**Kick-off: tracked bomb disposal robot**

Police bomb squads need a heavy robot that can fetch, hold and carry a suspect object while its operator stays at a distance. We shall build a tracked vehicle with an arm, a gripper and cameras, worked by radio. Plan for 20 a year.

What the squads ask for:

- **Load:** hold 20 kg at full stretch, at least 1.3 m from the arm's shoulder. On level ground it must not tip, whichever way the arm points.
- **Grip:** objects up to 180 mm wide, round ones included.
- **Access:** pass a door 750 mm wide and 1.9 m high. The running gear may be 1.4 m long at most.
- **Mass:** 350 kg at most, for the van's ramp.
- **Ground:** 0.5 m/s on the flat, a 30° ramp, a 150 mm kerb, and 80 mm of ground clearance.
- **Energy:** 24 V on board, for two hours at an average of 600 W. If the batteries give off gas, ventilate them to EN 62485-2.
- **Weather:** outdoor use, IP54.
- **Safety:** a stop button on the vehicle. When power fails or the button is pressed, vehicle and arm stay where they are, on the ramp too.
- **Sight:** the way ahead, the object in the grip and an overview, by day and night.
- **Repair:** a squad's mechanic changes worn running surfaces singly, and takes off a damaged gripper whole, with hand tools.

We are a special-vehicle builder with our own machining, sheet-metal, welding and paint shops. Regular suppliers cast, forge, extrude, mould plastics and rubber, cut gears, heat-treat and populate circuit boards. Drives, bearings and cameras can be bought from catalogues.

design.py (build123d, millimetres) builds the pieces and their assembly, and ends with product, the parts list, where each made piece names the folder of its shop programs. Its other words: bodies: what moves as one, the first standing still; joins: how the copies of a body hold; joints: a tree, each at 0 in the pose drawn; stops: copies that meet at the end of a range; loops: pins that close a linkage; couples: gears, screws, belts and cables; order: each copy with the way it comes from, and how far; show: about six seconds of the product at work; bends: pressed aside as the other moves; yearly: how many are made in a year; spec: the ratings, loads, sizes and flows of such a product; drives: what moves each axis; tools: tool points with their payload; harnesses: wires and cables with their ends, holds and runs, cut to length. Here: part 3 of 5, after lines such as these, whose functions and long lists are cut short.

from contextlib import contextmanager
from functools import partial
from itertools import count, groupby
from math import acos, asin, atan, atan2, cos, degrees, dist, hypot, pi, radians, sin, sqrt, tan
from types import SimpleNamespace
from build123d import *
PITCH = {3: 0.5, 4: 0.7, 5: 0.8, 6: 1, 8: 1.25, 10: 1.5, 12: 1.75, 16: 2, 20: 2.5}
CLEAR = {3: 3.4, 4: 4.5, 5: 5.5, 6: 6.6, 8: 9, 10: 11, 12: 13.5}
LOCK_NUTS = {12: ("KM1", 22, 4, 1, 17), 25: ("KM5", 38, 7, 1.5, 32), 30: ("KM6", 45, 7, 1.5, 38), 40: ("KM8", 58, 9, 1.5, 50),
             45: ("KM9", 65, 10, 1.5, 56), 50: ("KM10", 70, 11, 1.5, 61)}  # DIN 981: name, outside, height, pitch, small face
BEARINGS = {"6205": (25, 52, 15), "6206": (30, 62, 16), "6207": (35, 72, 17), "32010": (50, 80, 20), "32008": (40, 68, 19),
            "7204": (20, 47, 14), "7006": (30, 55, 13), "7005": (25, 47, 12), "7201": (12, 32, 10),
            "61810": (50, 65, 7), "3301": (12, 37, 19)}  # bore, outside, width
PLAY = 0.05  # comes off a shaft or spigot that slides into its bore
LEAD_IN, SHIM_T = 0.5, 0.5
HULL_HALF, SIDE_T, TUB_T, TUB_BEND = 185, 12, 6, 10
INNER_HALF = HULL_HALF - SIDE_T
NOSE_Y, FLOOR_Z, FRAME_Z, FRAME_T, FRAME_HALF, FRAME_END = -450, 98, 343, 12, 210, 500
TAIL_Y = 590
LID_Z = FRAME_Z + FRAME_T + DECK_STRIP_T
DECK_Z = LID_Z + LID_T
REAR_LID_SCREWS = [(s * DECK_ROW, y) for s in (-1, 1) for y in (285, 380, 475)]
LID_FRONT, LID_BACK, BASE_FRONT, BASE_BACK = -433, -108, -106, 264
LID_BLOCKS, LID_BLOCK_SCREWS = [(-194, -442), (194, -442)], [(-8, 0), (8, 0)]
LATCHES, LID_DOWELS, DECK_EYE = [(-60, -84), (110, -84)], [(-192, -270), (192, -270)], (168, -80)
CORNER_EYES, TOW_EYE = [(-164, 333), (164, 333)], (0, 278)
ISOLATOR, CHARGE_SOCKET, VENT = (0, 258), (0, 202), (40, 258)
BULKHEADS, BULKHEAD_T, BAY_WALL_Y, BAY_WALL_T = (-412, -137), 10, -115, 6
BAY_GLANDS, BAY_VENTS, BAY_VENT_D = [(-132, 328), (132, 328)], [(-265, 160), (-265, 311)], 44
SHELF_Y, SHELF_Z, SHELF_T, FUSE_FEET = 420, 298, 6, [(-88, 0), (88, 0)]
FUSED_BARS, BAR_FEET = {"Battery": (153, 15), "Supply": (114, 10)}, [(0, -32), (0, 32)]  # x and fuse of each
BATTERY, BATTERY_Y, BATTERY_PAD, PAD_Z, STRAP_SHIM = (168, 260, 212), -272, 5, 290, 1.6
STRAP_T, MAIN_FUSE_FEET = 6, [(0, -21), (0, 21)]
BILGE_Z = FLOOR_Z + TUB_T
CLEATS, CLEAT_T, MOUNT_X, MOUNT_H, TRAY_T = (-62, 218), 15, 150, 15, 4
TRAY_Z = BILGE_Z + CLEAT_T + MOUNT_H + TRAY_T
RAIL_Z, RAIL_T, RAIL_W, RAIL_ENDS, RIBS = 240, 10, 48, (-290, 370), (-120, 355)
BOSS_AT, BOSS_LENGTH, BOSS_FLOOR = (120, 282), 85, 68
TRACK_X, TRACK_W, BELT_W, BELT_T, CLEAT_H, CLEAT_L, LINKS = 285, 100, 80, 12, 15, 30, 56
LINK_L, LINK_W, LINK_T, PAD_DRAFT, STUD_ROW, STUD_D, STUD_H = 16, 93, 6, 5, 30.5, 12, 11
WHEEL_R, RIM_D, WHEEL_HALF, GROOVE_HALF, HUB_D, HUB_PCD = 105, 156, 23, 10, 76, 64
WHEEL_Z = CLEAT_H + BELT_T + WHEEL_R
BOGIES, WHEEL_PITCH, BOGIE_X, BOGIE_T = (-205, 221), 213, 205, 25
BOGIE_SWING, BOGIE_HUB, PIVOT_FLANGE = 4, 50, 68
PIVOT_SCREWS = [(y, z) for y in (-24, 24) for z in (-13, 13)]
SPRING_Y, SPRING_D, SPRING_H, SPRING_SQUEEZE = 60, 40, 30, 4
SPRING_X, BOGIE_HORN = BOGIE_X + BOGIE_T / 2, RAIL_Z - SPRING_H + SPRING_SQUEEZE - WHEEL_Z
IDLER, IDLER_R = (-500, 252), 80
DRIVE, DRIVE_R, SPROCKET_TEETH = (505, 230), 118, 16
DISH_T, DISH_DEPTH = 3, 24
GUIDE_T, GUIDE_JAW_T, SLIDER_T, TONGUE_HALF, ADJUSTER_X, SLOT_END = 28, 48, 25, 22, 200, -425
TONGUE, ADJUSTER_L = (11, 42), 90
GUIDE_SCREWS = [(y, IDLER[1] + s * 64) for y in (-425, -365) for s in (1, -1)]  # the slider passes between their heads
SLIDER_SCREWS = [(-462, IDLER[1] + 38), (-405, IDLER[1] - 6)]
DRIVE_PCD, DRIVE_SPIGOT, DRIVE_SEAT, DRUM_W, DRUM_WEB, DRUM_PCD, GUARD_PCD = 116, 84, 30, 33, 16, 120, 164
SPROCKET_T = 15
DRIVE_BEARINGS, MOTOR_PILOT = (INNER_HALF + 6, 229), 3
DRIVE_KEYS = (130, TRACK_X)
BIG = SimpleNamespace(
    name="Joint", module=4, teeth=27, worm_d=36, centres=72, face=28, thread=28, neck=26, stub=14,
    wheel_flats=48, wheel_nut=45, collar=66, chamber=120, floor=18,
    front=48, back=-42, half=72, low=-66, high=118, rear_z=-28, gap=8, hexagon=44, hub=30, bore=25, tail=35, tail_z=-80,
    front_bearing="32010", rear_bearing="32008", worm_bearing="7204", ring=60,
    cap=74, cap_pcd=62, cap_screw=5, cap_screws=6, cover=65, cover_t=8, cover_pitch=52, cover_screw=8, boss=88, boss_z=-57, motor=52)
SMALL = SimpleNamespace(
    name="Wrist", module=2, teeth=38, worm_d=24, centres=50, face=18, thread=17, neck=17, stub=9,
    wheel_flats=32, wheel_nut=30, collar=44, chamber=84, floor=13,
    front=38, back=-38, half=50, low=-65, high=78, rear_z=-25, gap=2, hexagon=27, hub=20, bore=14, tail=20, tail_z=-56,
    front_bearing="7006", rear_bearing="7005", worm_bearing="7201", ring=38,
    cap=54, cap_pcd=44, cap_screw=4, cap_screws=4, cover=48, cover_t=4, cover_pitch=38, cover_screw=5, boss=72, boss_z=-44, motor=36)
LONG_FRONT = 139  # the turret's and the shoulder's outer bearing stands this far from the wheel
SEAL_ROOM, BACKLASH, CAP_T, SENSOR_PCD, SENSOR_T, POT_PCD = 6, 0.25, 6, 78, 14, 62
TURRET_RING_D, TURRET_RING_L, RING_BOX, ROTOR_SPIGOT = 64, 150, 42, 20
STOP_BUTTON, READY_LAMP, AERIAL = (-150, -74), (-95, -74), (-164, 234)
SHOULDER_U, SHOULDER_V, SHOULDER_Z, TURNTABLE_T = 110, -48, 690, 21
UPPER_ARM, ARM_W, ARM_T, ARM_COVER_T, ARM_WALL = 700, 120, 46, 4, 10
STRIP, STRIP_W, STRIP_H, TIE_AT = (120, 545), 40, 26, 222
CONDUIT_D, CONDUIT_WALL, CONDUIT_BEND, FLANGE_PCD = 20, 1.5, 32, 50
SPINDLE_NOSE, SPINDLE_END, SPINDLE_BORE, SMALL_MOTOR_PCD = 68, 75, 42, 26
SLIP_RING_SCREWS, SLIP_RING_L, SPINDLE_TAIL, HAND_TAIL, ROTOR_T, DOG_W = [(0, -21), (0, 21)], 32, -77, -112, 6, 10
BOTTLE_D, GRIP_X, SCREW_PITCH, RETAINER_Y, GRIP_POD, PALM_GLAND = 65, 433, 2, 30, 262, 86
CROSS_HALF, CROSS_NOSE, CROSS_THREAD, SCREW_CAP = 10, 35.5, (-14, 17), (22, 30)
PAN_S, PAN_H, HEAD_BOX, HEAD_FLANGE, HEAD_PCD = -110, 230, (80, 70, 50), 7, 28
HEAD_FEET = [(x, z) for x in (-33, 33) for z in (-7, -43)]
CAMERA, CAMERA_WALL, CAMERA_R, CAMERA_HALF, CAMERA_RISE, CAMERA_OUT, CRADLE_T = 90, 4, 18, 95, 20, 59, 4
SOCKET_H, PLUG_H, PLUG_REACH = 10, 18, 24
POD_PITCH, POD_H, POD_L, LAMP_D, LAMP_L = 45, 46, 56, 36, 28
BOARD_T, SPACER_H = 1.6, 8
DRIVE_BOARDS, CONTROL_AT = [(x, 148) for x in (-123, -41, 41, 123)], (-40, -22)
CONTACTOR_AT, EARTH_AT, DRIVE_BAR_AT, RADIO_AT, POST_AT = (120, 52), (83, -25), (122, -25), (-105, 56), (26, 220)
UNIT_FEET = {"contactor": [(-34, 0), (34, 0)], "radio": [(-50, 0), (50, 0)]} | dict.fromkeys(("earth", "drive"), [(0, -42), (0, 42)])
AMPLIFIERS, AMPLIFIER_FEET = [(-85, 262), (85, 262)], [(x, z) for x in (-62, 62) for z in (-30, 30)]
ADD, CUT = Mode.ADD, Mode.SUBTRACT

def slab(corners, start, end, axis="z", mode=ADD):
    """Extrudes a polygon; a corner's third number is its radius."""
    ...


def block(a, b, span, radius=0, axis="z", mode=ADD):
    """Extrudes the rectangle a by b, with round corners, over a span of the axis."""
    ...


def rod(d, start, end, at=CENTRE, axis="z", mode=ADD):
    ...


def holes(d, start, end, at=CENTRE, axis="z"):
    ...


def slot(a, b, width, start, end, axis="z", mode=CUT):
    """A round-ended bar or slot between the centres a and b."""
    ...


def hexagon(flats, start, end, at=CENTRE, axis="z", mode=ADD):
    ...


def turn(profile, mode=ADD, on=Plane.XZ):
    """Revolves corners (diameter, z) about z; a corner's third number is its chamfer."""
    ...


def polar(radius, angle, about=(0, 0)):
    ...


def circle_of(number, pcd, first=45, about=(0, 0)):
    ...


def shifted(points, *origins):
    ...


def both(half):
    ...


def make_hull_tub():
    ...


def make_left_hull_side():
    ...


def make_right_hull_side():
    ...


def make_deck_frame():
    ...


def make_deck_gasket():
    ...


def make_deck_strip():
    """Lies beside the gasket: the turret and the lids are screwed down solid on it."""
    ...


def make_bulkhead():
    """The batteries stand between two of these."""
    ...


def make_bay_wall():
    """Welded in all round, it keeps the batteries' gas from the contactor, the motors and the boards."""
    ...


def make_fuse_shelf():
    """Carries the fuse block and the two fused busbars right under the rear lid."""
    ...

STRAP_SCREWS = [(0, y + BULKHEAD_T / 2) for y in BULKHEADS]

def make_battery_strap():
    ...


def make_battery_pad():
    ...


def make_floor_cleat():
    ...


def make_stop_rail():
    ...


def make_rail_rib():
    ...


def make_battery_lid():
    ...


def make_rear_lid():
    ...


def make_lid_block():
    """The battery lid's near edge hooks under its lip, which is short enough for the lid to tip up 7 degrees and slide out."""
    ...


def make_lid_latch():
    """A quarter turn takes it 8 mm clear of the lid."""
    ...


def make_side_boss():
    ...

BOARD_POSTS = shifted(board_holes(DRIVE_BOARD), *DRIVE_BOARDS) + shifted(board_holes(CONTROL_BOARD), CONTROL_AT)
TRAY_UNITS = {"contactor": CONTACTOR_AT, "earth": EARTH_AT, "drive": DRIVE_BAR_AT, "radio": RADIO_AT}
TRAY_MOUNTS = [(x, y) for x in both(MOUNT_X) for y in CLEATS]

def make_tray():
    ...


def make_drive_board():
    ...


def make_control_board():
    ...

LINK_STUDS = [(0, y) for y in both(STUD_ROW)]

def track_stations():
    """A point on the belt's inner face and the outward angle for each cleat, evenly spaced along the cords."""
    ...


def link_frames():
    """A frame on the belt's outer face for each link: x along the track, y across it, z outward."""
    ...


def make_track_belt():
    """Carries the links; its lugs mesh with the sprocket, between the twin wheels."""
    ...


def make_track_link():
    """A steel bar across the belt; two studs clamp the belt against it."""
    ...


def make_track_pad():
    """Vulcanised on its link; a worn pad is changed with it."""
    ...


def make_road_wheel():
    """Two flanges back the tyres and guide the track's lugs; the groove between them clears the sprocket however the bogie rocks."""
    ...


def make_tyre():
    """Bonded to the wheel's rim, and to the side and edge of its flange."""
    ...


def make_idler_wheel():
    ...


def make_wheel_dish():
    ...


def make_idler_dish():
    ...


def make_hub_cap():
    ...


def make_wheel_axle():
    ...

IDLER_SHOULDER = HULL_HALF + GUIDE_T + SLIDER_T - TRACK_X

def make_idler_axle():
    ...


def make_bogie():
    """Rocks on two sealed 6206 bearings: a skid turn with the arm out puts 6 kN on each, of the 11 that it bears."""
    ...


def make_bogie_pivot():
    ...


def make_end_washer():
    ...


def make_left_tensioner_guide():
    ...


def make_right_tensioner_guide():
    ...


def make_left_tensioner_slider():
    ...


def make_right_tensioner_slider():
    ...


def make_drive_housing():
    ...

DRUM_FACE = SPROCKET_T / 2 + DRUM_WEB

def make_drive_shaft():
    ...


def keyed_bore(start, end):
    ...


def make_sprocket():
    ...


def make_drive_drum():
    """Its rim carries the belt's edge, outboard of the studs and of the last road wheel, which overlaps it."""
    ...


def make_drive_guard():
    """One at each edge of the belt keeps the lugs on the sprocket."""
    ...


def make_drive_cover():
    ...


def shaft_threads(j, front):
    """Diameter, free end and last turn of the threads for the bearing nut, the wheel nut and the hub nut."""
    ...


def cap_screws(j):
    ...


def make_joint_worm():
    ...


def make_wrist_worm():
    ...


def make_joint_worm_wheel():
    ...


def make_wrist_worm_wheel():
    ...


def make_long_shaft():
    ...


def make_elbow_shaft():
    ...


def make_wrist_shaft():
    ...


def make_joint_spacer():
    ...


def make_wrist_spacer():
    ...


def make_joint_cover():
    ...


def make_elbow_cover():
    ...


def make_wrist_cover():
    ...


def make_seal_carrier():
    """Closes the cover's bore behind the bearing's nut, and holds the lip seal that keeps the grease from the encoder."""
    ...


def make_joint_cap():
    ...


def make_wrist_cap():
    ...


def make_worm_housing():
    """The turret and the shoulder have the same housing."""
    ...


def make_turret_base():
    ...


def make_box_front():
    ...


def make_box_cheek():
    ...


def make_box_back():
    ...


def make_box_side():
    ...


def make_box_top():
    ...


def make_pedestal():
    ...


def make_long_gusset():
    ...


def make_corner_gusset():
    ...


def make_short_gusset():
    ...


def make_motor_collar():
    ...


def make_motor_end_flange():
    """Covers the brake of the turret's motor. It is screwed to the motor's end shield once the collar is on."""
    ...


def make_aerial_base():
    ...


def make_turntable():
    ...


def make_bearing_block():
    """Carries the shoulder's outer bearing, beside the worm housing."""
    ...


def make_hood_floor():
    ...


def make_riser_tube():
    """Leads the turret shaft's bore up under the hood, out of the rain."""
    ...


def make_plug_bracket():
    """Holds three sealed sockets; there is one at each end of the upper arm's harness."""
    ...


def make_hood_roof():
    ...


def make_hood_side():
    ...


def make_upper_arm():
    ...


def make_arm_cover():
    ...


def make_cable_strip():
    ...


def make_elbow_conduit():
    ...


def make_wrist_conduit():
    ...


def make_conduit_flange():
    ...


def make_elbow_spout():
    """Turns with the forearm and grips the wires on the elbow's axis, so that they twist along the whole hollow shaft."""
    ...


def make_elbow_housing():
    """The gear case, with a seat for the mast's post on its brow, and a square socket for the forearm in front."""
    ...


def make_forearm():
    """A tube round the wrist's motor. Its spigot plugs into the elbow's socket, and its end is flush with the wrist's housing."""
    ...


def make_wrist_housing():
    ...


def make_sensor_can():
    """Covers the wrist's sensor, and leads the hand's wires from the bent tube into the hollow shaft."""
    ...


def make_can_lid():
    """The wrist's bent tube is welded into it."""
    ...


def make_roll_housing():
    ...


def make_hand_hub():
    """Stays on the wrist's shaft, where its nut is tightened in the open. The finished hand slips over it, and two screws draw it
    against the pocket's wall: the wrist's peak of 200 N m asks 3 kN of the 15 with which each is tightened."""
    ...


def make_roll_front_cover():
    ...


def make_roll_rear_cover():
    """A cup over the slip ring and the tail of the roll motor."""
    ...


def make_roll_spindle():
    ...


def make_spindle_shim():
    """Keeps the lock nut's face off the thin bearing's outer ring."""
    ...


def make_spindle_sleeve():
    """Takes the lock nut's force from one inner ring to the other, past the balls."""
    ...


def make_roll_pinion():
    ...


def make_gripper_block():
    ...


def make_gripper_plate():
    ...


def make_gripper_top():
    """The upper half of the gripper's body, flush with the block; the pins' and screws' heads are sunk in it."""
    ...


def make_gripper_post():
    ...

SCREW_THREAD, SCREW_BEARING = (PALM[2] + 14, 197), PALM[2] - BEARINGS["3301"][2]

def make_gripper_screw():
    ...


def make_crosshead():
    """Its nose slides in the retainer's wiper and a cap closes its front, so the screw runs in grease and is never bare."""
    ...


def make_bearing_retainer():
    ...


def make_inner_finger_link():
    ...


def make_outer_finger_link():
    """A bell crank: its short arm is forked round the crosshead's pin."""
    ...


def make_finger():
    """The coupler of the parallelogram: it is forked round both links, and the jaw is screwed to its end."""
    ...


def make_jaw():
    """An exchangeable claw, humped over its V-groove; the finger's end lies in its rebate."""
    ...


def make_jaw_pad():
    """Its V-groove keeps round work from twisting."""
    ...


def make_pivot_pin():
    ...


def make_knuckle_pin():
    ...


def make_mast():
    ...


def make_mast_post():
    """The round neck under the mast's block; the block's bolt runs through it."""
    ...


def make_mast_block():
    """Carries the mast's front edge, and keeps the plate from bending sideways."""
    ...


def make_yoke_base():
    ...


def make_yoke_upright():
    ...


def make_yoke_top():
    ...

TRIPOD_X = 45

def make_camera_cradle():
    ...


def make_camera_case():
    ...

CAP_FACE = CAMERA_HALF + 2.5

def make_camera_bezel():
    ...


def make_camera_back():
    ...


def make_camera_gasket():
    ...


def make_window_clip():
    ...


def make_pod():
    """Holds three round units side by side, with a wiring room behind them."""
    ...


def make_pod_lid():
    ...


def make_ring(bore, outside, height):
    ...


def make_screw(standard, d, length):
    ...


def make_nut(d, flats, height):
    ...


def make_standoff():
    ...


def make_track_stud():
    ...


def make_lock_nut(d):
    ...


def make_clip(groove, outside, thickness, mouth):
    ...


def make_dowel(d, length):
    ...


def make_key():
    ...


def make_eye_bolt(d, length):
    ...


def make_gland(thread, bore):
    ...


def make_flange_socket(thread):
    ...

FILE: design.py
def make_angled_plug():
    with BuildPart() as plug:
        turn([(12, 3.5), (17, 3.5, 1), (17, 11, 1), (15, 11), (15, PLUG_H + 7, 2), (0, PLUG_H + 7), (0, SOCKET_H), (12, SOCKET_H)])
        rod(11, 0, PLUG_REACH, [(0, PLUG_H)], "x")
        hexagon(13, PLUG_REACH - 9, PLUG_REACH - 3, [(0, PLUG_H)], "x")
    return plug.part


def make_bay_vent():
    with BuildPart() as vent:
        turn([(BAY_VENT_D - 4, -10), (BAY_VENT_D, -10, 1), (BAY_VENT_D, 0), (BAY_VENT_D + 8, 0), (BAY_VENT_D + 8, 4, 1), (0, 4), (0, 0),
              (BAY_VENT_D - 4, 0)])
        for y, half in ((-14, 11), (-7, 17), (0, 19), (7, 17), (14, 11)):
            block(both(half), (y - 2.2, y + 2.2), (0, 4), mode=CUT)
    return vent.part


def make_grommet(d, bore):
    with BuildPart() as grommet:
        turn([(bore, -10), (d + 0.3, -10, 1), (d + 0.3, 0), (d + 4, 0), (d + 4, 3, 1.5), (bore, 3)])
    return grommet.part


def make_end_cap(bore, depth):
    with BuildPart() as cap:
        turn([(bore + PLAY, 0), (bore + 3, 0), (bore + 3, depth + 1.5, 1), (0, depth + 1.5), (0, depth), (bore + PLAY, depth)])
    return cap.part


def make_ear_clamp():
    with BuildPart() as clamp:
        rod(CONDUIT_D + 1.6, 0, 7)
        block((-CONDUIT_D / 2 - 4, 0), both(3), (0, 7), 1)
        holes(CONDUIT_D, 0, 7)
    return clamp.part


def make_tie_mount():
    with BuildPart() as mount:
        block(both(8), both(8), (0, 1.5), 1.5)
        block(both(4), both(4), (1.5, 4.5))
        block(both(2.5), both(4), (1.5, 3.2), mode=CUT)
    return mount.part


def make_rubber_mount(d, height, stud):
    with BuildPart() as mount:
        rod(d, 0, height)
        rod(stud, -10, height + 11)
    return mount.part


def make_rubber_spring():
    """At its free height."""
    with BuildPart() as spring:
        rod(SPRING_D, -SPRING_H, 0)
        holes(8, -9, 0)
    return spring.part


def make_panel_unit(thread, behind, head):
    """A button, lamp, switch or socket: its body behind the panel's face, and the profile of its head."""
    with BuildPart() as unit:
        turn([(0, -behind), (thread, -behind), (thread, 0), *head, (0, head[-1][1])])
    return unit.part


def make_footed_unit(foot, body, feet):
    """A boxed unit on a 4 mm foot plate."""
    with BuildPart() as unit:
        block(both(foot[0] / 2), both(foot[1] / 2), (0, 4), 3)
        block(both(body[0] / 2), both(body[1] / 2), (4, body[2]), 3)
        holes(CLEAR[4], 0, 4, feet)
    return unit.part


BATTERY_POSTS = [(-48, 100), (48, 100)]


def make_battery():
    with BuildPart() as battery:
        block(both(BATTERY[0] / 2), both(BATTERY[1] / 2), (0, BATTERY[2]), 6)
        chamfer(battery.edges().group_by(Axis.Z)[0], 3)
        block(both(65), (BATTERY[2] - 10, BATTERY[2] + 32), both(10), 10, "x")  # its carrying handle
        block(both(55), (BATTERY[2], BATTERY[2] + 25), both(10), 6, "x", CUT)
        rod(18, BATTERY[2], BATTERY[2] + 10, BATTERY_POSTS)
    return battery.part


POST_H = 90


def make_cable_post():
    with BuildPart() as post:
        rod(6, -11, 0)
        hexagon(10, 0, POST_H)
        slot((0, 0), (-POST_AT[0], 0), 24, POST_H - 10, POST_H, mode=ADD)
        holes(14, POST_H - 10, POST_H, [(-POST_AT[0], 0)])
    return post.part


def make_aerial():
    coils = [(d, 42 + 8 * k + step) for k in range(7) for d, step in ((9, 0), (15, 2), (15, 5), (9, 7))]
    with BuildPart() as aerial:
        turn([(0, -11), (10, -11), (10, 0), (18, 0), (18, 6), (9, 8), *coils, (6, 100), (5, 128), (0, 128)])
    return aerial.part


def make_track_motor():
    with BuildPart() as motor:
        block(both(56), both(56), (60, INNER_HALF), 18)
        rod(105, -258, -50, [(0, 115)], "x")
        turn([(0, INNER_HALF), (DRIVE_SPIGOT - 0.3, INNER_HALF), (DRIVE_SPIGOT - 0.3, INNER_HALF + MOTOR_PILOT, LEAD_IN),
              (0, INNER_HALF + MOTOR_PILOT)])
        holes(50.4, 95, INNER_HALF + MOTOR_PILOT)
        holes(10, INNER_HALF, INNER_HALF - 20, circle_of(4, DRIVE_PCD))
    return motor.part


def make_track_motor_output():
    with BuildPart() as sleeve:
        rod(50, 95, DRIVE_BEARINGS[0] - 5)
        keyed_bore(95, DRIVE_BEARINGS[0])
    return sleeve.part


def make_gearmotor(j, length, tapped_tail):
    bearing = BEARINGS[j.worm_bearing][1]
    with BuildPart() as motor:
        turn([(bearing - 8, -5), (bearing - PLAY, -5), (bearing - PLAY, 0), (j.cap, 0), (j.cap, CAP_T), (j.motor, CAP_T),
              (j.motor, length - 14), (j.motor - 2, length - 14), (j.motor - 2, length - 12), (j.motor, length - 12),
              (j.motor, length, 1), (0, length), (0, j.stub + 4), (j.neck + 0.4, j.stub + 4), (j.neck + 0.4, -3), (bearing - 8, -3)])
        holes(CLEAR[j.cap_screw], 0, CAP_T, cap_screws(j))
        if tapped_tail:
            holes(4, length, length - 10, tapped_tail)
    return motor.part


def make_socket_output(d, flats, start, end):
    with BuildPart() as sleeve:
        rod(d, start, end)
        hexagon(flats, start, end, mode=CUT)
    return sleeve.part


def make_hand_motor(length):
    with BuildPart() as motor:
        rod(32, -length, 0)
        rod(18 - PLAY, 0, 2)
        holes(14.4, -12, 2)
        holes(3, 0, -7, circle_of(4, SMALL_MOTOR_PCD))
    return motor.part


def make_roll_motor_shaft():
    with BuildPart() as shaft:
        turn([(0, -11), (14, -11), (14, 9), (9.97, 9), (9.97, 21), (0, 21)])
        block((3, 6.2), both(1.5), (10, 20))
    return shaft.part


def make_head_motor():
    with BuildPart() as motor:
        block(both(HEAD_BOX[0] / 2), both(HEAD_BOX[1] / 2), (-HEAD_BOX[2], 0), 3)
        rod(36, -136, -30, [(-19, -24)], "y")
        rod(38, -138, -124, [(-19, -24)], "y")
        holes(20.4, -21, 0)
        holes(5, HEAD_BOX[1] / 2, HEAD_BOX[1] / 2 - 13, HEAD_FEET, "y")
    return motor.part


def make_head_motor_flange():
    with BuildPart() as flange:
        turn([(0, -20), (20, -20), (20, 0.5), (40, 0.5), (40, HEAD_FLANGE), (0, HEAD_FLANGE)])
        holes(5, 0, HEAD_FLANGE, circle_of(4, HEAD_PCD))
    return flange.part


def make_sensor():
    with BuildPart() as sensor:
        turn([(BIG.tail + 12.4, 0), (BIG.boss, 0), (BIG.boss, SENSOR_T, 1), (BIG.tail + 12.4, SENSOR_T)])
        holes(CLEAR[4], 0, SENSOR_T, circle_of(3, SENSOR_PCD, 90))
    return sensor.part


def make_slip_ring():
    with BuildPart() as stator:
        slot(*SLIP_RING_SCREWS, 10, 0, 6, mode=ADD)
        rod(32, 0, SLIP_RING_L)
        holes(12.4, 10, SLIP_RING_L)
        holes(16.4, 11 - PLAY, SLIP_RING_L - 4 + PLAY)
        holes(3, 0, 6, SLIP_RING_SCREWS)
    return stator.part

def make_slip_ring_rotor():
    """Its drum is captive in the stator; its dog floats in a slot of the spindle."""
    mouth, d = SPINDLE_TAIL - HAND_TAIL, SPINDLE_BORE - 0.1
    with BuildPart() as rotor:
        turn([(0, 11), (16, 11), (16, SLIP_RING_L - 4), (12, SLIP_RING_L - 4), (12, mouth), (d, mouth),
              (d, mouth + ROTOR_T), (0, mouth + ROTOR_T)])
        block((0, d / 2 + 2.5), both(DOG_W / 2 - PLAY), (mouth, mouth + ROTOR_T))
    return rotor.part


def make_turret_slip_ring():
    """Its flange lies on the encoder, and a box on its side carries the sockets."""
    with BuildPart() as stator:
        rod(BIG.boss, 0, 5)
        rod(TURRET_RING_D, 5, TURRET_RING_L)
        block((0, RING_BOX), both(15), (30, TURRET_RING_L - 20), 3)
        holes(BIG.tail + 14, 0, 3)
        holes(BIG.bore + 0.3, 3, 30)
        holes(CLEAR[4], 0, 5, circle_of(3, SENSOR_PCD, 90))
    return stator.part


def make_turret_ring_rotor():
    with BuildPart() as rotor:
        turn([(0, -ROTOR_SPIGOT), (BIG.bore - 0.1, -ROTOR_SPIGOT, 1), (BIG.bore - 0.1, 29), (0, 29)])
    return rotor.part


def make_pod_unit():
    with BuildPart() as unit:
        turn([(0, -LAMP_L - 1), (LAMP_D, -LAMP_L - 1), (LAMP_D, 0), (LAMP_D - 3, 0), (LAMP_D - 4, -1), (16, 0.5), (0, 1)])
    return unit.part


def make_zoom_camera():
    floor = CAMERA_WALL - CAMERA / 2
    with BuildPart() as camera:
        block(both(27), both(29), (-35, 82), 4, "x")
        block((TRIPOD_X - 20, TRIPOD_X + 20), both(20), (floor, -28))
        rod(46, 82, CAP_FACE + 2, [(0, 5)], "x")
        holes(36, CAP_FACE, CAP_FACE + 2, [(0, 5)], "x")
        holes(6.35, floor, floor + 11, [(TRIPOD_X, 0)])  # 1/4-20 UNC, ISO 1222
    return camera.part


def make_window():
    with BuildPart() as window:
        block(both(34), both(35), (CAP_FACE + 4.1, CAP_FACE + 9.9), 8, "x")
    return window.part


def make_arm_tie():
    half, face = ARM_W / 2, ARM_T + ARM_COVER_T
    with BuildPart() as tie:
        for out, mode in ((1.6, ADD), (0.1, CUT)):
            right = [(half + out, -out), (half + out, face + out), (STRIP_W / 2 + out, face + STRIP_H + out)]
            slab(right + [(-y, z) for y, z in right[::-1]], TIE_AT - 5, TIE_AT + 5, "x", mode)
    return tie.part


def make_bottle():
    with BuildPart() as bottle:
        turn([(0, -100), (30, -102), (50, -106), (62, -98), (BOTTLE_D, -82), (59, -56), (59, -40), (BOTTLE_D, -20),
              (BOTTLE_D, 44), (61, 60), (48, 82), (32, 100), (26, 108), (26, 112), (32, 112), (31, 129), (0, 129)])
    return bottle.part


# ================================================================ Parts list
AL, AL_SHEET, STEEL, SHAFT_STEEL = "aluminium 6061-T6", "aluminium 5052-H32", "structural steel S355", "alloy steel 42CrMo4"
STAINLESS, BRONZE, GEAR_STEEL = "stainless steel 304", "phosphor bronze", "case-hardening steel 16MnCr5"
BLUE, BLACK, GREY, ZINC, DUSTY = "#26407f paint", "#1d1e1e paint", "#54524b paint", "zinc steel", "#4c493f rubber"
pieces, makers, places = {}, {}, {}
bodies, joins, joints, couples, drives, stops, loops, bends = {"hull": []}, [], [], [], [], [], [], []
holds, pod_units, wheel_faces = {}, {}, {}
benches = [[]]  # the order of assembly, and above it the groups that are being built aside


def thread(male, d, start, end, pitch=None):
    return {"male": male, "d": d, "pitch": pitch or PITCH[d], "from": list(start), "to": list(end)}


def on_axis(male, d, start, end, pitch=None):
    return thread(male, d, (0, 0, start), (0, 0, end), pitch)


def made(material, finish, *functions):
    for make in functions:
        folder = make.__name__.removeprefix("make_")
        name = folder.replace("_", " ").capitalize()
        pieces[name], makers[name] = {"folder": folder, "material": material, "finish": finish}, make


def bought(name, sold_as, make, *sizes, **facts):
    pieces[name], makers[name] = {"bought": sold_as, **facts}, partial(make, *sizes)
    return name


made(AL_SHEET, BLUE, make_hull_tub, make_wheel_dish, make_idler_dish)
made(AL, BLUE, make_left_hull_side, make_right_hull_side, make_deck_frame, make_deck_strip, make_bulkhead, make_floor_cleat,
     make_stop_rail, make_rail_rib, make_bay_wall, make_fuse_shelf, make_battery_lid, make_rear_lid, make_lid_block, make_road_wheel,
     make_idler_wheel, make_hub_cap, make_left_tensioner_guide, make_right_tensioner_guide, make_drive_housing, make_drive_drum, make_drive_cover)
made(STEEL, BLUE, make_bogie)
made(STEEL, GREY, make_sprocket, make_drive_guard, make_left_tensioner_slider, make_right_tensioner_slider, make_side_boss)
made(STEEL, ZINC, make_end_washer, make_bearing_retainer, make_hand_hub)
made(SHAFT_STEEL, ZINC, make_wheel_axle, make_idler_axle, make_bogie_pivot, make_drive_shaft)
made(SHAFT_STEEL, "blackened steel", make_long_shaft, make_elbow_shaft, make_wrist_shaft, make_roll_spindle,
     make_roll_pinion, make_gripper_screw)
made(GEAR_STEEL, "steel", make_joint_worm, make_wrist_worm)
made(BRONZE, "bronze", make_joint_worm_wheel, make_wrist_worm_wheel, make_crosshead)  # CuSn12
made(STAINLESS, "stainless steel", make_lid_latch, make_joint_spacer, make_wrist_spacer, make_pivot_pin,
     make_knuckle_pin, make_window_clip, make_spindle_shim, make_spindle_sleeve, make_mast_post)
made(STAINLESS, BLACK, make_elbow_conduit, make_wrist_conduit, make_conduit_flange, make_can_lid)
made(AL, "aluminium", make_tray, make_battery_strap, make_gripper_post)
made(AL, BLACK, make_turret_base, make_box_front, make_box_cheek, make_box_back, make_box_side, make_box_top, make_pedestal,
     make_long_gusset, make_corner_gusset, make_short_gusset, make_motor_collar, make_aerial_base, make_worm_housing,
     make_joint_cover, make_elbow_cover, make_wrist_cover, make_joint_cap, make_wrist_cap, make_turntable,
     make_bearing_block, make_hood_floor, make_upper_arm, make_arm_cover, make_cable_strip, make_elbow_housing,
     make_forearm, make_wrist_housing, make_sensor_can, make_roll_housing, make_roll_front_cover, make_roll_rear_cover,
     make_mast, make_mast_block, make_yoke_base, make_yoke_upright, make_yoke_top, make_camera_bezel, make_camera_back, make_pod,
     make_pod_lid, make_riser_tube, make_seal_carrier, make_elbow_spout, make_motor_end_flange)
made(AL_SHEET, BLACK, make_hood_roof, make_hood_side, make_camera_cradle, make_plug_bracket)
made(AL, GREY, make_gripper_block, make_gripper_plate, make_gripper_top)
made(AL, "#9c9a8c paint", make_jaw)
made("aluminium 7075-T6", GREY, make_inner_finger_link, make_outer_finger_link, make_finger)
made("aluminium 6063-T6", "#dcdcd4 paint", make_camera_case)
made("rubber NR", DUSTY, make_track_pad, make_tyre)
made(STEEL, "#6f6650 steel", make_track_link)
made("rubber EPDM", "#a39a84 rubber", make_jaw_pad)
made("foam", "black rubber", make_deck_gasket, make_battery_pad)  # self-adhesive closed-cell EPDM
made("silicone", "#7c3524 rubber", make_camera_gasket)
made("FR4", "green plastic", make_drive_board, make_control_board)
pieces["Idler axle"]["threads"] = [on_axis(True, 20, IDLER_SHOULDER - 20, IDLER_SHOULDER - 3, 1.5)]
for shaft_name, sizes, reach in (("Long", BIG, LONG_FRONT), ("Elbow", BIG, BIG.front), ("Wrist", SMALL, SMALL.front)):
    pieces[f"{shaft_name} shaft"]["threads"] = [on_axis(True, *t, 1.5) for t in shaft_threads(sizes, reach)]
for slider_name, sign in (("Left", 1), ("Right", -1)):
    pieces[f"{slider_name} tensioner slider"]["threads"] = [on_axis(False, 20, sign * SLIDER_T, 0, 1.5)]
pieces["Gripper screw"]["threads"] = [on_axis(True, 16, *SCREW_THREAD, SCREW_PITCH)]
pieces["Crosshead"]["threads"] = [thread(False, 16, *((x, 0, 0) for x in CROSS_THREAD), SCREW_PITCH)]


# ================================================================ Fitting
UP, DOWN, AHEAD, BACK, LEFT, RIGHT = (0, 0, 1), (0, 0, -1), (1, 0, 0), (-1, 0, 0), (0, 1, 0), (0, -1, 0)
HOME, FLIP = Location(), Rot(Y=180)


def facing(origin, z_dir, x_dir=None):
    return Location(Plane(origin, x_dir=x_dir or (LEFT if z_dir[0] else AHEAD), z_dir=z_dir))


def spot(frame, x=0, y=0, z=0):
    return [round(v, 3) for v in (frame * Pos(x, y, z)).position]


def way(frame, direction=UP):
    return [round(v, 7) for v in ((frame * Pos(*direction)).position - frame.position).normalized()]


def pattern(frame, points, z=0, turned=HOME):
    return [frame * Pos(x, y, z) * turned for x, y in points]


def place(name, body, at):
    places.setdefault(name, []).append(at)
    copy = f"{name}-{len(places[name])}"
    bodies.setdefault(body, []).append(copy)
    return copy


def then(*moves):
    """Lengthens the last step's way out by further moves."""
    last = benches[-1][-1]
    comes, travel = last.pop("from"), last.pop("travel")
    last["path"] = [[v * travel for v in comes], *map(list, moves)]


def step(copies, comes=None, travel=40, **how):
    benches[-1].append({"put": copies, **({"from": list(comes), "travel": travel} if comes and benches[-1] else {}), **how})


def put(name, body, at, comes=UP, travel=40, **joined):
    """Fits one copy, which comes from that side of its own frame; each keyword is a join to the copies named."""
    copy = place(name, body, at)
    step([copy], way(at, comes), travel)
    for kind, others in joined.items():
        joins.extend([copy, other, kind] for other in ([others] if isinstance(others, str) else others))
    return copy


def put_all(name, body, frames, comes=UP, travel=40):
    copies = [place(name, body, at) for at in frames]
    step(copies, way(frames[0], comes), travel)
    return copies


def put_unit(fixed, moving, comes=UP, travel=40):
    """Fits both parts of a bought unit, each given as name, body and place."""
    copies = [place(*fixed), place(*moving)]
    step(copies, way(fixed[2], comes), travel)
    return copies


@contextmanager
def aside(name, comes=None, travel=60, along_with=()):
    """What is fitted inside is built on the bench, and then goes in as one; with no side to come from, it waits there."""
    benches.append([])
    yield
    steps = benches.pop()
    first = not benches[-1]
    benches[-1].append({"group": name, "steps": steps})
    if comes:
        step(["@" + group for group in (name, *along_with)], None if first else comes, travel)


def screws(d, length, body, frames, standard="ISO4762", name=None):
    kind = {"ISO4762": "Cap screw", "ISO10642": "Countersunk screw", "ISO4017": "Hexagon screw", "ISO7380": "Button screw",
            "ISO4026": "Set screw"}[standard]
    name = bought(name or f"{kind} M{d}x{length}, thread lock", f"{standard} M{d}x{length}", make_screw, standard, d, length,
                  finish=ZINC if standard == "ISO4017" else "black zinc flake")
    return put_all(name, body, frames, travel=length + 2)


def nuts(standard, d, flats, height, body, frames):
    return put_all(bought(f"Nut M{d}, thread lock", f"{standard} M{d}", make_nut, d, flats, height), body, frames, travel=18)


def lock_nut(d, body, at, travel=30, on_hub=False):
    """Its small face bears on a ring or spring, its large face on a hub."""
    size, _, height, pitch, _ = LOCK_NUTS[d]
    name = bought(f"Lock nut {size}", f"self-locking slotted nut {size} M{d}x{pitch}", make_lock_nut, d, material="steel",
                  threads=[on_axis(False, d, 0, height, pitch)])
    return put(name, body, at * Pos(Z=height) * FLIP, DOWN, travel) if on_hub else put(name, body, at, travel=travel)


def bearing(kind, size, at, housing, shaft_body, comes=UP, travel=40, held="press"):
    """Fits a bearing into its housing, given as copy and body; gives the inner ring's copy."""
    bore, outside, width = BEARINGS[size]
    race = bore + (0.5 if "tapered" in kind else 0.32) * (outside - bore)
    facts = {} if kind == "BEARING" else {"material": "bearing steel 100Cr6", "finish": "steel"}
    outer = bought(f"Bearing {size} outer ring", f"{kind} {size}", make_ring, race + 0.5, outside, width, **facts)
    inner = bought(f"Bearing {size} inner ring", f"{kind} {size}", make_ring, bore, race, width, **facts)
    rings = put_unit((outer, housing[1], at), (inner, shaft_body, at), comes, travel)
    joins.append([rings[0], housing[0], held])
    return rings[1]


def lip_seal(bore, outside, width, at, housing):
    name = bought(f"Shaft seal {bore}x{outside}", f"radial shaft seal {bore}x{outside}x{width} NBR", make_ring, bore, outside,
                  width, material="rubber NBR", finish="black rubber")
    return put(name, housing[1], at, travel=70, press=housing[0])


def circlip(shaft, groove, thickness, body, at):
    name = bought(f"Circlip {shaft}", f"circlip DIN 471 {shaft}x{thickness}", make_clip, groove, shaft + 7, thickness, 4,
                  material="spring steel", finish="blackened steel", flexible=True)
    return put(name, body, at, travel=80)


def gland(which, size, bore, body, at, kind="cable gland"):
    name = bought(f"{kind.capitalize()} M{size} for {bore} mm", f"{kind} M{size}x1.5, insert {bore} mm", make_gland, size, bore,
                  material="PA6", finish="black plastic", threads=[on_axis(True, size, 0, -8, 1.5)])
    holds[f"{which} gland"] = {"by": put(name, body, at, travel=10), "at": spot(at, z=size / 2 + 8), "along": way(at)}


def flange_socket(name, sold_as, size, body, at, *coupling):
    bought(name, sold_as, make_flange_socket, size, material="brass", finish="chrome", threads=[on_axis(True, size, 0, -8, 1.5), *coupling])
    put(name, body, at, travel=10)


def grommet(bore, body, at, shaft, d=BIG.bore):
    """Closes a hollow shaft or a tube; round a harness it is slit, and sits on a length of adhesive-lined shrink tube."""
    name = bought(f"Grommet {d}x{bore}" if bore else f"Blind plug {d}", f"slit rubber grommet {d}x{bore}" if bore else f"blind grommet {d}",
                  make_grommet, d, bore, material="rubber EPDM", finish="black rubber")
    return put(name, body, at, travel=15, press=shaft)


def tie_mount(which, body, at, on, bundle):
    """A bonded mount with a cable tie, for a bundle of that diameter that runs along x."""
    name = bought("Tie mount", "cable tie mount 16x16, bonded", make_tie_mount, material="PA6", finish="black plastic")
    mount = put(name, body, at, travel=10, glue=on)
    holds[which] = {"tie": mount, "at": spot(at, z=4.7 + bundle / 2), "along": way(at, AHEAD)}


def panel_unit(name, sold_as, finish, at, wall, size, behind, head):
    """A unit in a panel hole, on a rubber washer, with its ring nut behind."""
    outside = {12: 16, 22: 28}[size]
    put(bought(f"Panel seal {size}", f"flat seal {size}x{outside}x1.2 NBR", make_ring, size, outside, 1.2, material="rubber NBR",
               finish="black rubber"), "hull", at * Pos(Z=-0.1))
    at, wall, behind = at * Pos(Z=1), wall + 1, behind + 1
    bought(name, sold_as, make_panel_unit, size, behind, head, finish=finish, grams=size * size * behind // 170,
           threads=[on_axis(True, size, 0, -behind, 1)])
    copy = put(name, "hull", at, travel=behind + 5)
    nut = bought(f"Panel nut M{size}", f"panel nut M{size}x1", make_nut, size, size + 6, 4, material="brass",
                 threads=[on_axis(False, size, 0, 4, 1)])
    put(nut, "hull", at * Pos(Z=-wall) * FLIP, travel=behind)
    return copy


def hinge(name, on, moves, at, limits=None, **more):
    joints.append({"name": name, "type": "hinge", "on": on, "moves": moves, "at": spot(at), "axis": way(at),
                   **({"range": list(limits)} if limits else {}), **more})


# ---------------------------------------------------------------- Hull and running gear
SIDES = {"right": -1, "left": 1}  # the robot faces -y


def flank(s, x, y=0, z=0):
    """A frame on one side of the hull: z points outward, x toward the far end."""
    return facing((s * x, y, z), (s, 0, 0))


def side_plate(s, x, thickness):
    """The place of a plate that is drawn in the side view, with its inner face at x."""
    return facing((x if s > 0 else -x - thickness, 0, 0), AHEAD)


def weld_hull():
    tub = put("Hull tub", "hull", HOME)
    for y in CLEATS:
        put("Floor cleat", "hull", Pos(0, y, BILGE_Z), weld=tub)
    wall = put("Bay wall", "hull", facing((0, BAY_WALL_Y, 0), RIGHT), LEFT, 260, weld=tub)
    sides = [put(f"{side.capitalize()} hull side", "hull", side_plate(s, INNER_HALF, SIDE_T), (0, 0, s), weld=[tub, wall])
             for side, s in SIDES.items()]
    for y in BULKHEADS:
        put("Bulkhead", "hull", facing((0, y + BULKHEAD_T, 0), RIGHT), LEFT, 260, weld=sides)
    put("Fuse shelf", "hull", Pos(0, SHELF_Y, SHELF_Z - SHELF_T), travel=60, weld=sides)
    for s, side in zip(SIDES.values(), sides):
        rail = put("Stop rail", "hull", Pos(s * HULL_HALF, 0, RAIL_Z) * (HOME if s > 0 else Pos(Z=RAIL_T) * FLIP), AHEAD, weld=side)
        for y in RIBS:
            rib = facing((s * HULL_HALF, y + s * RAIL_T / 2, RAIL_Z + RAIL_T), (0, -s, 0), (s, 0, 0))
            put("Rail rib", "hull", rib, AHEAD, 60, weld=[side, rail])
    put("Deck frame", "hull", Pos(Z=FRAME_Z), weld=[tub, wall, *sides])


def fit_eyes():
    for d, length, flats, height, washer, points, ring in ((8, 13, 13, 6.8, 0, CORNER_EYES, UP), (12, 20.5, 18, 10.8, 3, [TOW_EYE], AHEAD)):
        name = bought(f"Eye bolt M{d}", f"eye bolt DIN 580 M{d}", make_eye_bolt, d, length, material="steel", finish=ZINC,
                      threads=[on_axis(True, d, 0, -length)])
        frames = [facing((x, NOSE_Y, z), RIGHT, ring) for x, z in points]
        put_all(name, "hull", frames)
        inside = [at * Pos(Z=-TUB_T) * FLIP for at in frames]
        if washer:
            put_all(bought("Tow eye washer", "large washer ISO 7093 13x37x3", make_ring, 13, 37, washer, material="steel", finish=ZINC),
                    "hull", inside, travel=20)
            then((0, 0, 150))
        nuts("ISO4032", d, flats, height, "hull", [at * Pos(Z=washer) for at in inside])
        then(*([] if washer else [(0, 6, 0)]), (0, 0, 150))


def fit_wheel(body, carrier, axle, at, kind):
    """The wheel is pressed on its axle on the bench, before either is on the hull."""
    width = BEARINGS["6205"][2]
    with aside(body, way(at), 70):
        wheel = put(kind, body, at)
        for face in (at, at * FLIP):
            if kind == "Road wheel":
                put("Tyre", body, face * Pos(Z=GROOVE_HALF), glue=wheel)
            joins.append([bearing("BEARING", "6205", face * Pos(Z=WHEEL_HALF - width), (wheel, body), carrier), axle, "press"])
    joins.append([circlip(25, 23.9, 1.2, carrier, at * Pos(Z=WHEEL_HALF + 0.05)), axle, "snap"])
    hinge(body, carrier, body, facing(spot(at), AHEAD))
    wheel_faces[body] = at * Pos(Z=WHEEL_HALF)


def close_wheel(body):
    dish = "Idler dish" if "idler" in body else "Wheel dish" if "leading" in body else None
    cap = wheel_faces[body] * Pos(Z=DISH_T if dish else 0)
    if dish:
        put(dish, body, wheel_faces[body])
    put("Hub cap", body, cap)
    screws(4, 16, body, pattern(cap, circle_of(3, HUB_PCD, 90), 5))


def fit_bogie(body, s, y, along_with=()):
    """Two rubber springs of 300 N/mm centre and damp it with 38 N m a degree: with 20 kg held level aft, a slope of 10 degrees
    pitches the hull under a degree. Each spring is slipped in while a jack rocks the bogie away from it."""
    at = facing((s * BOGIE_X, y, WHEEL_Z), (s, 0, 0), (0, s, 0))
    hubs = dict(zip(("trailing", "leading"), (flank(s, TRACK_X, y - v, WHEEL_Z) for v in both(WHEEL_PITCH / 2))))
    with aside(body, way(at), 80, along_with):
        beam = put("Bogie", body, at)
        ring = bearing("sealed ball bearing", "6206", at, (beam, body), "hull", DOWN)
        pivot = put("Bogie pivot", "hull", at, DOWN, 70, press=ring)  # a sleeve through the empty outer seat backs the ring
        ring = bearing("sealed ball bearing", "6206", at * Pos(Z=BOGIE_HUB - BEARINGS["6206"][2]), (beam, body), "hull")
        joins.append([ring, pivot, "press"])
        joins.append([circlip(30, 28.6, 1.5, "hull", at * Pos(Z=BOGIE_HUB + 0.05)), pivot, "snap"])
        axles = {which: put("Wheel axle", body, hub, travel=50, press=beam) for which, hub in hubs.items()}
        nuts("ISO4032", 16, 24, 14.8, body, [hub * Pos(Z=BOGIE_X - TRACK_X) * FLIP for hub in hubs.values()])
        for which, hub in hubs.items():
            fit_wheel(f"{body} {which} wheel", body, axles[which], hub, "Road wheel")
    screws(8, 25, "hull", pattern(at, PIVOT_SCREWS, INNER_HALF - BOGIE_X, FLIP), "ISO10642")
    then((0, 0, 15), (0, -100, 0))
    name = bought("Bogie spring", "rubber buffer 40x30, tapped M8, 70 Shore A", make_rubber_spring, material="rubber NR",
                  finish="black rubber", threads=[on_axis(False, 8, 0, -9)])
    seats = [Pos(s * SPRING_X, y + v, RAIL_Z) for v in both(SPRING_Y)]
    springs = put_all(name, "hull", seats, (s, 0, 0), 50)
    screws(8, 16, "hull", [seat_at * Pos(Z=RAIL_T) for seat_at in seats])
    hinge(body, "hull", body, facing(spot(at), AHEAD), both(BOGIE_SWING), holds_by=[springs[0], beam])
    bends.extend([spring, beam] for spring in springs)
    stops.extend({"joint": body, "at": angle, "between": [beam, spring]} for angle, spring in zip(both(BOGIE_SWING), springs))


def fit_idler(side, s):
    body, face = f"{side} idler", HULL_HALF + GUIDE_T
    put(f"{side.capitalize()} tensioner guide", "hull", facing((s * HULL_HALF, 0, 0), AHEAD), (0, 0, s))
    screws(10, 40, "hull", [flank(s, face, *p) for p in GUIDE_SCREWS])
    put(f"{side.capitalize()} tensioner slider", "hull", facing((s * face, *IDLER), AHEAD), (0, 0, s))
    clamps = [flank(s, face + SLIDER_T, *p) for p in SLIDER_SCREWS]
    put_all(bought("Washer M10", "ISO7089 M10", make_ring, 10.5, 20, 2), "hull", clamps)
    screws(10, 50, "hull", [at * Pos(Z=2) for at in clamps], "ISO4017")  # a spanner reaches them behind the idler
    nuts("ISO4032", 12, 18, 10.8, "hull", [facing((s * ADJUSTER_X, IDLER[0] + TONGUE[0], IDLER[1]), RIGHT)])
    screws(12, ADJUSTER_L, "hull", [facing((s * ADJUSTER_X, SLOT_END - ADJUSTER_L, IDLER[1]), RIGHT)], "ISO4017", "Tension screw")
    hub = flank(s, TRACK_X, *IDLER)
    with aside(f"{body} on its axle", way(hub)):
        fit_wheel(body, "hull", put("Idler axle", "hull", hub), hub, "Idler wheel")


def fit_track_drive(body, s):
    at = flank(s, 0, *DRIVE)
    keyed = at * Rot(Z=s * (track_stations()[3][1] - 3 * 360 / SPROCKET_TEETH))
    sold_as = "right-angle gear motor 24 V 750 W 3000 rpm 65:1 with 4 N m brake and encoder"
    taps = [thread(False, 10, (*p, INNER_HALF), (*p, INNER_HALF - 20)) for p in circle_of(4, DRIVE_PCD)]
    motor = [place(bought("Track gearmotor", sold_as, make_track_motor, grams=10500, finish=GREY, threads=taps), "hull", at),
             place(bought("Track gearmotor output", sold_as, make_track_motor_output, grams=700, finish="steel"), body, keyed)]
    step(motor, path=[[-5 * s, 0, 0], [0, -330, 0], [0, 0, 220]])
    with aside(f"{body} bearing", way(at), 110):
        housing = put("Drive housing", "hull", at), "hull"
        ring = bearing("deep groove ball bearing", "6207", at * Pos(Z=DRIVE_BEARINGS[1]), housing, body)
        lip_seal(45, 72, 8, at * Pos(Z=247.5), housing)
        shaft = put("Drive shaft", body, keyed, travel=170, press=ring)  # a sleeve through the empty inner seat backs the ring
        ring = bearing("deep groove ball bearing", "6207", at * Pos(Z=DRIVE_BEARINGS[0]), housing, body, DOWN, 110)
        joins.append([ring, shaft, "press"])
        joins.append([circlip(35, 33, 1.5, body, at * Pos(Z=DRIVE_BEARINGS[0] - 0.05) * FLIP), shaft, "snap"])
        key = bought("Key 8x7", "parallel key DIN 6885 A 8x7x40", make_key, material="steel C45", finish="steel")
        put_all(key, body, [keyed * Pos(Z=z) for z in DRIVE_KEYS], AHEAD, 20)
    screws(10, 40, "hull", pattern(at, circle_of(4, DRIVE_PCD), HULL_HALF + 12))
    hub = keyed * Pos(Z=TRACK_X)
    with aside(f"{body} wheel"):
        put("Sprocket", body, hub)
        for face in (hub, hub * Rot(X=180)):
            put("Drive drum", body, face * Pos(Z=SPROCKET_T / 2))
            screws(8, 30, body, pattern(face, circle_of(2, DRUM_PCD), DRUM_FACE))
        inboard = hub * Rot(X=180) * Pos(Z=SPROCKET_T / 2 + DRUM_W)
        put("Drive guard", body, inboard)
        screws(5, 16, body, pattern(inboard, circle_of(4, GUARD_PCD), 5))
    fit_bogie(body.replace("track", "rear bogie"), s, BOGIES[1], [f"{body} wheel"])  # its last wheel straddles the sprocket
    put("End washer", body, hub * Pos(Z=DRUM_FACE))
    screws(10, 20, body, [hub * Pos(Z=DRUM_FACE + 5)])
    wheel_faces[body] = hub * Pos(Z=SPROCKET_T / 2 + DRUM_W)
    hinge(body, "hull", body, facing(spot(hub), AHEAD))
    drives.append({"joint": body, "by": motor, "rated": 120, "peak": 250, "speed": 276, "brake": True})


def fit_bay_vents(side, s):
    """A low and a high vent in each side give the battery bay 13 cm2 in and out; EN 62485-2 asks 11 on boost charge."""
    name = bought("Bay vent", "louvred vent plug 44 mm with filter mat, IP54", make_bay_vent, material="PA6", finish="black plastic")
    for at in BAY_VENTS:
        put(name, "hull", flank(s, HULL_HALF, *at), travel=15, glue=f"{side.capitalize()} hull side-1")


def round_the_drum(link):
    """The moves that take a link's studs along the drive drums' grooves to the open top run."""
    _, y, z = spot(link)
    start = degrees(atan2(z - DRIVE[1], y - DRIVE[0]))
    points = [Vector(0, *polar(DRIVE_R - 15, start + (130 - start) * k / 20)) for k in range(21)]
    return [b - a for a, b in zip(points, points[1:])]


def fit_track(side, s):
    """The bare belt is led round sprocket and road wheels before dishes and guard are on: drawing the idler back frees 56 mm of it,
    and lifting its lugs over the idler takes 35. Then the links are bolted on, each of which can be changed by itself."""
    at = facing((s * TRACK_X, 0, 0), AHEAD)
    belt = place(bought("Track belt", f"endless lugged drive belt {BELT_W}x{BELT_T}, aramid cords, {LINKS} lugs, punched", make_track_belt,
                        material="rubber NR", finish="#3e3b31 rubber"), "hull", at)
    step([belt], in_place="wound")
    stud = bought("Track stud", "hexagon flange guide stud M6x18, hardened, thread lock", make_track_stud, material="steel",
                  finish="#8c8468 steel", threads=[on_axis(True, 6, 0, -BELT_T - LINK_T)])
    stretch = lambda frame: (way(frame), dist(spot(frame)[1:], DRIVE) < DRIVE_R + BELT_T + 3)
    for (outward, on_drum), run in groupby((at * frame for frame in link_frames()), stretch):
        run = list(run)
        joins.extend([pad, link, "overmould"] for link, pad in zip(put_all("Track link", "hull", run), put_all("Track pad", "hull", run)))
        ramp, middle = len(run) > 1 and -1 < outward[2] < 0, (run[0].position + run[-1].position) / 2
        run = sorted(run[::-1], key=lambda frame: -round((frame.position - middle).length))  # the studs go in from the ends inward
        for k, batch in enumerate([[frame] for frame in run] if outward[2] > -1 else [run]):
            seats = [seat_at for frame in batch for seat_at in pattern(frame, LINK_STUDS, -BELT_T, FLIP)]
            put_all(stud, "hull", seats, travel=BELT_T + LINK_T + 0.5)
            inward = middle - batch[0].position
            if ramp:
                then(inward)
            elif on_drum:
                then(*round_the_drum(run[0]))
            elif k < 2 < len(run) and outward[2] > 0:  # the top run's two ends lie over the wheels
                then(inward.normalized() * 45)
    return belt

def fit_running_gear(side, s):
    fit_idler(side, s)
    fit_bogie(f"{side} front bogie", s, BOGIES[0])
    fit_track_drive(f"{side} track", s)
    boss = flank(s, HULL_HALF, *BOSS_AT)
    put("Side boss", "hull", boss)
    screws(12, 80, "hull", [boss * Pos(Z=BOSS_FLOOR)])
    track = fit_track(side, s)
    latest = lambda name, back=0: f"{name}-{len(places[name]) - back}"
    wheels = {f"{side} idler": latest("Idler wheel")}
    for k, wheel in enumerate(f"{side} {a} bogie {b} wheel" for a in ("rear", "front") for b in ("leading", "trailing")):
        wheels[wheel] = latest("Tyre", 2 * k + 1)
    couples.extend({"follows": wheel, "drive": f"{side} track", "between": [copy, latest("Sprocket")], "belt": track}
                   for wheel, copy in wheels.items())
    for wheel in wheels:
        close_wheel(wheel)
    rim = wheel_faces[f"{side} track"]
    put("Drive guard", f"{side} track", rim)
    put("Drive cover", f"{side} track", rim * Pos(Z=5))
    screws(5, 16, f"{side} track", pattern(rim, circle_of(4, GUARD_PCD), 9), "ISO10642")


# ---------------------------------------------------------------- Electrics in the hull
TRAY = Pos(Z=TRAY_Z)
BATTERIES = [Pos(x, BATTERY_Y, BILGE_Z) for x in both(BATTERY[0] / 2)]
AMPLIFIER_FRAMES = [facing((x, BAY_WALL_Y, z), LEFT, BACK) for x, z in AMPLIFIERS]
FUSE_BLOCK, FUSE_BODY = Pos(0, SHELF_Y, SHELF_Z), (164, 50, 32)
MAIN_FUSE, MAIN_FUSE_BODY = Pos(0, BATTERY_Y, BILGE_Z + BATTERY[2] + STRAP_T), (96, 30, 14)
TRAY_BOXES = {  # name, sold as, foot, body, grams
    "contactor": ("Main contactor", "DC contactor 24 V 150 A, coil 24 V 6 W", (80, 46), (54, 46, 62), 430),
    "earth": ("Return busbar", "insulated busbar 150 A", (36, 96), (36, 72, 22), 140),
    "drive": ("Drive busbar", "insulated busbar 150 A with cover", (36, 96), (36, 72, 22), 140),
    "radio": ("Radio", "data and video radio 24 V 12 W with aerial socket", (112, 44), (88, 44, 34), 320)}


def fit_electrics():
    for which, at, on, bundle in (("main clip", facing((INNER_HALF, 170, 314), BACK), "Left hull side-1", 21),
                                  ("right wall", facing((-INNER_HALF, 80, 265), AHEAD), "Right hull side-1", 13),
                                  ("left wall", facing((INNER_HALF, 80, 265), BACK), "Left hull side-1", 13),
                                  ("aerial clip", facing((-INNER_HALF, AERIAL[1], 315), AHEAD, UP), "Right hull side-1", 2)):
        tie_mount(which, "hull", at, on, bundle)
        then((0, 0, 260))
    for side, s in SIDES.items():
        tie_mount(f"{side} beam", "hull", facing((s * 56, BASE_BACK, FRAME_Z), DOWN, LEFT), "Deck frame-1", 8)
        then((0, -60, 0), (0, 0, 100))
    panel_unit("Isolator", "battery isolator switch 48 V 150 A", "#b02018 plastic", facing((ISOLATOR[0], TAIL_Y, ISOLATOR[1]), LEFT),
               TUB_T, 22, 30, [(40, 0), (40, 8), (24, 10), (24, 26, 2)])
    then((0, -220, 0), (0, 0, 200))
    panel_unit("Charging socket", "charging socket 2-pole 24 V 15 A with cap", "black plastic",
               facing((CHARGE_SOCKET[0], TAIL_Y, CHARGE_SOCKET[1]), LEFT), TUB_T, 22, 24, [(32, 0), (32, 4), (27, 4), (27, 18, 2)])
    then((0, -220, 0), (0, 0, 200))
    panel_unit("Hull vent", "membrane vent M12, IP67", "black plastic", facing((VENT[0], TAIL_Y, VENT[1]), LEFT), TUB_T, 12, 11,
               [(17, 0), (17, 7, 1)])  # lets the sealed part of the hull breathe
    then((0, -220, 0), (0, 0, 200))
    mount = bought("Tray mount", "rubber mount 20x15 M6", make_rubber_mount, 20, MOUNT_H, 6, material="rubber NR",
                   finish="black rubber", threads=[on_axis(True, 6, 0, -10), on_axis(True, 6, MOUNT_H, MOUNT_H + 11)])
    put_all(mount, "hull", pattern(TRAY, TRAY_MOUNTS, -TRAY_T - MOUNT_H))
    with aside("tray", UP, 260):
        put("Tray", "hull", TRAY * Pos(Z=-TRAY_T))
        spacer = bought("Board spacer", f"hexagon standoff M3x{SPACER_H}, male and female", make_standoff, material="brass", finish="chrome",
                        threads=[on_axis(True, 3, 0, -6), on_axis(False, 3, SPACER_H, SPACER_H - 6)])
        put_all(spacer, "hull", pattern(TRAY, BOARD_POSTS))
        put_all("Drive board", "hull", pattern(TRAY, DRIVE_BOARDS, SPACER_H))
        put("Control board", "hull", TRAY * Pos(*CONTROL_AT, SPACER_H))
        screws(3, 6, "hull", pattern(TRAY, BOARD_POSTS, SPACER_H + BOARD_T))
        for unit, (name, sold_as, foot, body, grams) in TRAY_BOXES.items():
            at = TRAY * Pos(*TRAY_UNITS[unit])
            put(bought(name, sold_as, make_footed_unit, foot, body, UNIT_FEET[unit], grams=grams, finish="black plastic"), "hull", at)
            screws(4, 10, "hull", pattern(at, UNIT_FEET[unit], 4))
        post = bought("Cable post", "pillar M6 with cushioned cable clamp 14 mm", make_cable_post, material="steel", grams=85,
                      finish=ZINC, threads=[on_axis(True, 6, 0, -11)])
        holds["post"] = {"by": put(post, "hull", TRAY * Pos(*POST_AT)), "at": spot(TRAY, 0, POST_AT[1], POST_H - 5), "along": list(UP)}
        nuts("ISO4032", 6, 10, 5.2, "hull", pattern(TRAY, [POST_AT], -TRAY_T, FLIP))
    nuts("ISO4032", 6, 10, 5.2, "hull", pattern(TRAY, TRAY_MOUNTS))
    name = bought("Track amplifier", "DC motor controller 24 V 60 A, 100 A peak, with hardware enable, low-side brake output and RS-485",
                  make_footed_unit, (136, 76), (110, 76, 32), AMPLIFIER_FEET, grams=520, finish="aluminium")
    for at in AMPLIFIER_FRAMES:
        put(name, "hull", at)
        then((0, 0, 150))
        screws(4, 12, "hull", pattern(at, AMPLIFIER_FEET, 4))
        then((0, 40, 0), (0, 0, 150))
    for pole, (x, z) in zip(("minus", "plus"), BAY_GLANDS):
        gland(pole, 20, 9, "hull", facing((x, BAY_WALL_Y, z), LEFT))
        then((0, 30, 0), (0, 0, 60))
    put(bought("Fuse block", "blade fuse block 32 V, 10 ways on one 100 A feed, with return bar", make_footed_unit, (188, FUSE_BODY[1]),
               FUSE_BODY, FUSE_FEET, grams=280, finish="black plastic"), "hull", FUSE_BLOCK, travel=70)
    screws(4, 10, "hull", pattern(FUSE_BLOCK, FUSE_FEET, 4))
    for rail, (x, amps) in FUSED_BARS.items():
        name = bought(f"{rail} busbar", f"insulated feed-through busbar 32 V 150 A, 25 mm2 in and out, with one blade-fused tap, fuse {amps} A",
                      make_footed_unit, (36, 76), (36, *FUSE_BODY[1:]), BAR_FEET, grams=130, finish="black plastic")
        put(name, "hull", FUSE_BLOCK * Pos(X=x), travel=70)
        screws(4, 10, "hull", pattern(FUSE_BLOCK * Pos(X=x), BAR_FEET, 4))
    for wall, x, y, inward in (("Right hull side-1", -INNER_HALF, BATTERY_Y, AHEAD), ("Left hull side-1", INNER_HALF, BATTERY_Y, BACK),
                               ("Bulkhead-2", 0, BULKHEADS[1], RIGHT)):
        put("Battery pad", "hull", facing((x, y, PAD_Z), inward), glue=wall)
        then((0, 0, 200))
    for at in BATTERIES:
        put(bought("Battery", "sealed lead-acid battery 12 V 85 Ah", make_battery, grams=26000, finish="dark grey plastic"),
            "hull", at, travel=280)
    strap = Pos(Z=BILGE_Z + BATTERY[2])
    shim = bought("Washer M6", "ISO7089 M6", make_ring, 6.4, 12, STRAP_SHIM)  # as many as the batteries' height asks
    put_all(shim, "hull", pattern(strap, STRAP_SCREWS, -STRAP_SHIM), travel=60)
    step([place("Battery strap", "hull", strap)], path=[[0, -22, 5], [0, 0, 100]],
         turn={"at": spot(strap, 0, STRAP_SCREWS[1][1] + 10, STRAP_T), "axis": list(BACK), "angle": 12})
    screws(6, 20, "hull", pattern(strap, STRAP_SCREWS, STRAP_T))
    put(bought("Main fuse", "bolt-down fuse 32 V 125 A in its holder, ignition-protected", make_footed_unit, (36, 54), MAIN_FUSE_BODY,
               MAIN_FUSE_FEET, grams=90, finish="black plastic"), "hull", MAIN_FUSE)
    screws(4, 8, "hull", pattern(MAIN_FUSE, MAIN_FUSE_FEET, 4))


def close_lids():
    lids, deck = Pos(Z=LID_Z), Pos(Z=DECK_Z)
    put("Rear lid", "hull", lids)
    screws(6, 25, "hull", pattern(deck, REAR_LID_SCREWS))
    for at in pattern(lids, LID_DOWELS, -11):
        put(bought("Lid dowel", "ISO2338 8x16", make_dowel, 8, 16), "hull", at, press="Deck frame-1")
    put("Battery lid", "hull", lids)
    put_all("Lid block", "hull", pattern(lids, LID_BLOCKS))
    screws(6, 20, "hull", pattern(lids, shifted(LID_BLOCK_SCREWS, *LID_BLOCKS), 7.5))
    put_all("Lid latch", "hull", pattern(deck, LATCHES))
    screws(8, 16, "hull", pattern(deck, LATCHES, 6))


# ---------------------------------------------------------------- Frames of the arm: x ahead, y to its left, z up
CROSSWISE, LENGTHWISE = facing((0, 0, 0), LEFT), facing((0, 0, 0), AHEAD)
ARM_V = SHOULDER_V + LONG_FRONT + BIG.gap
ELBOW_V = ARM_V - BIG.gap - BIG.front
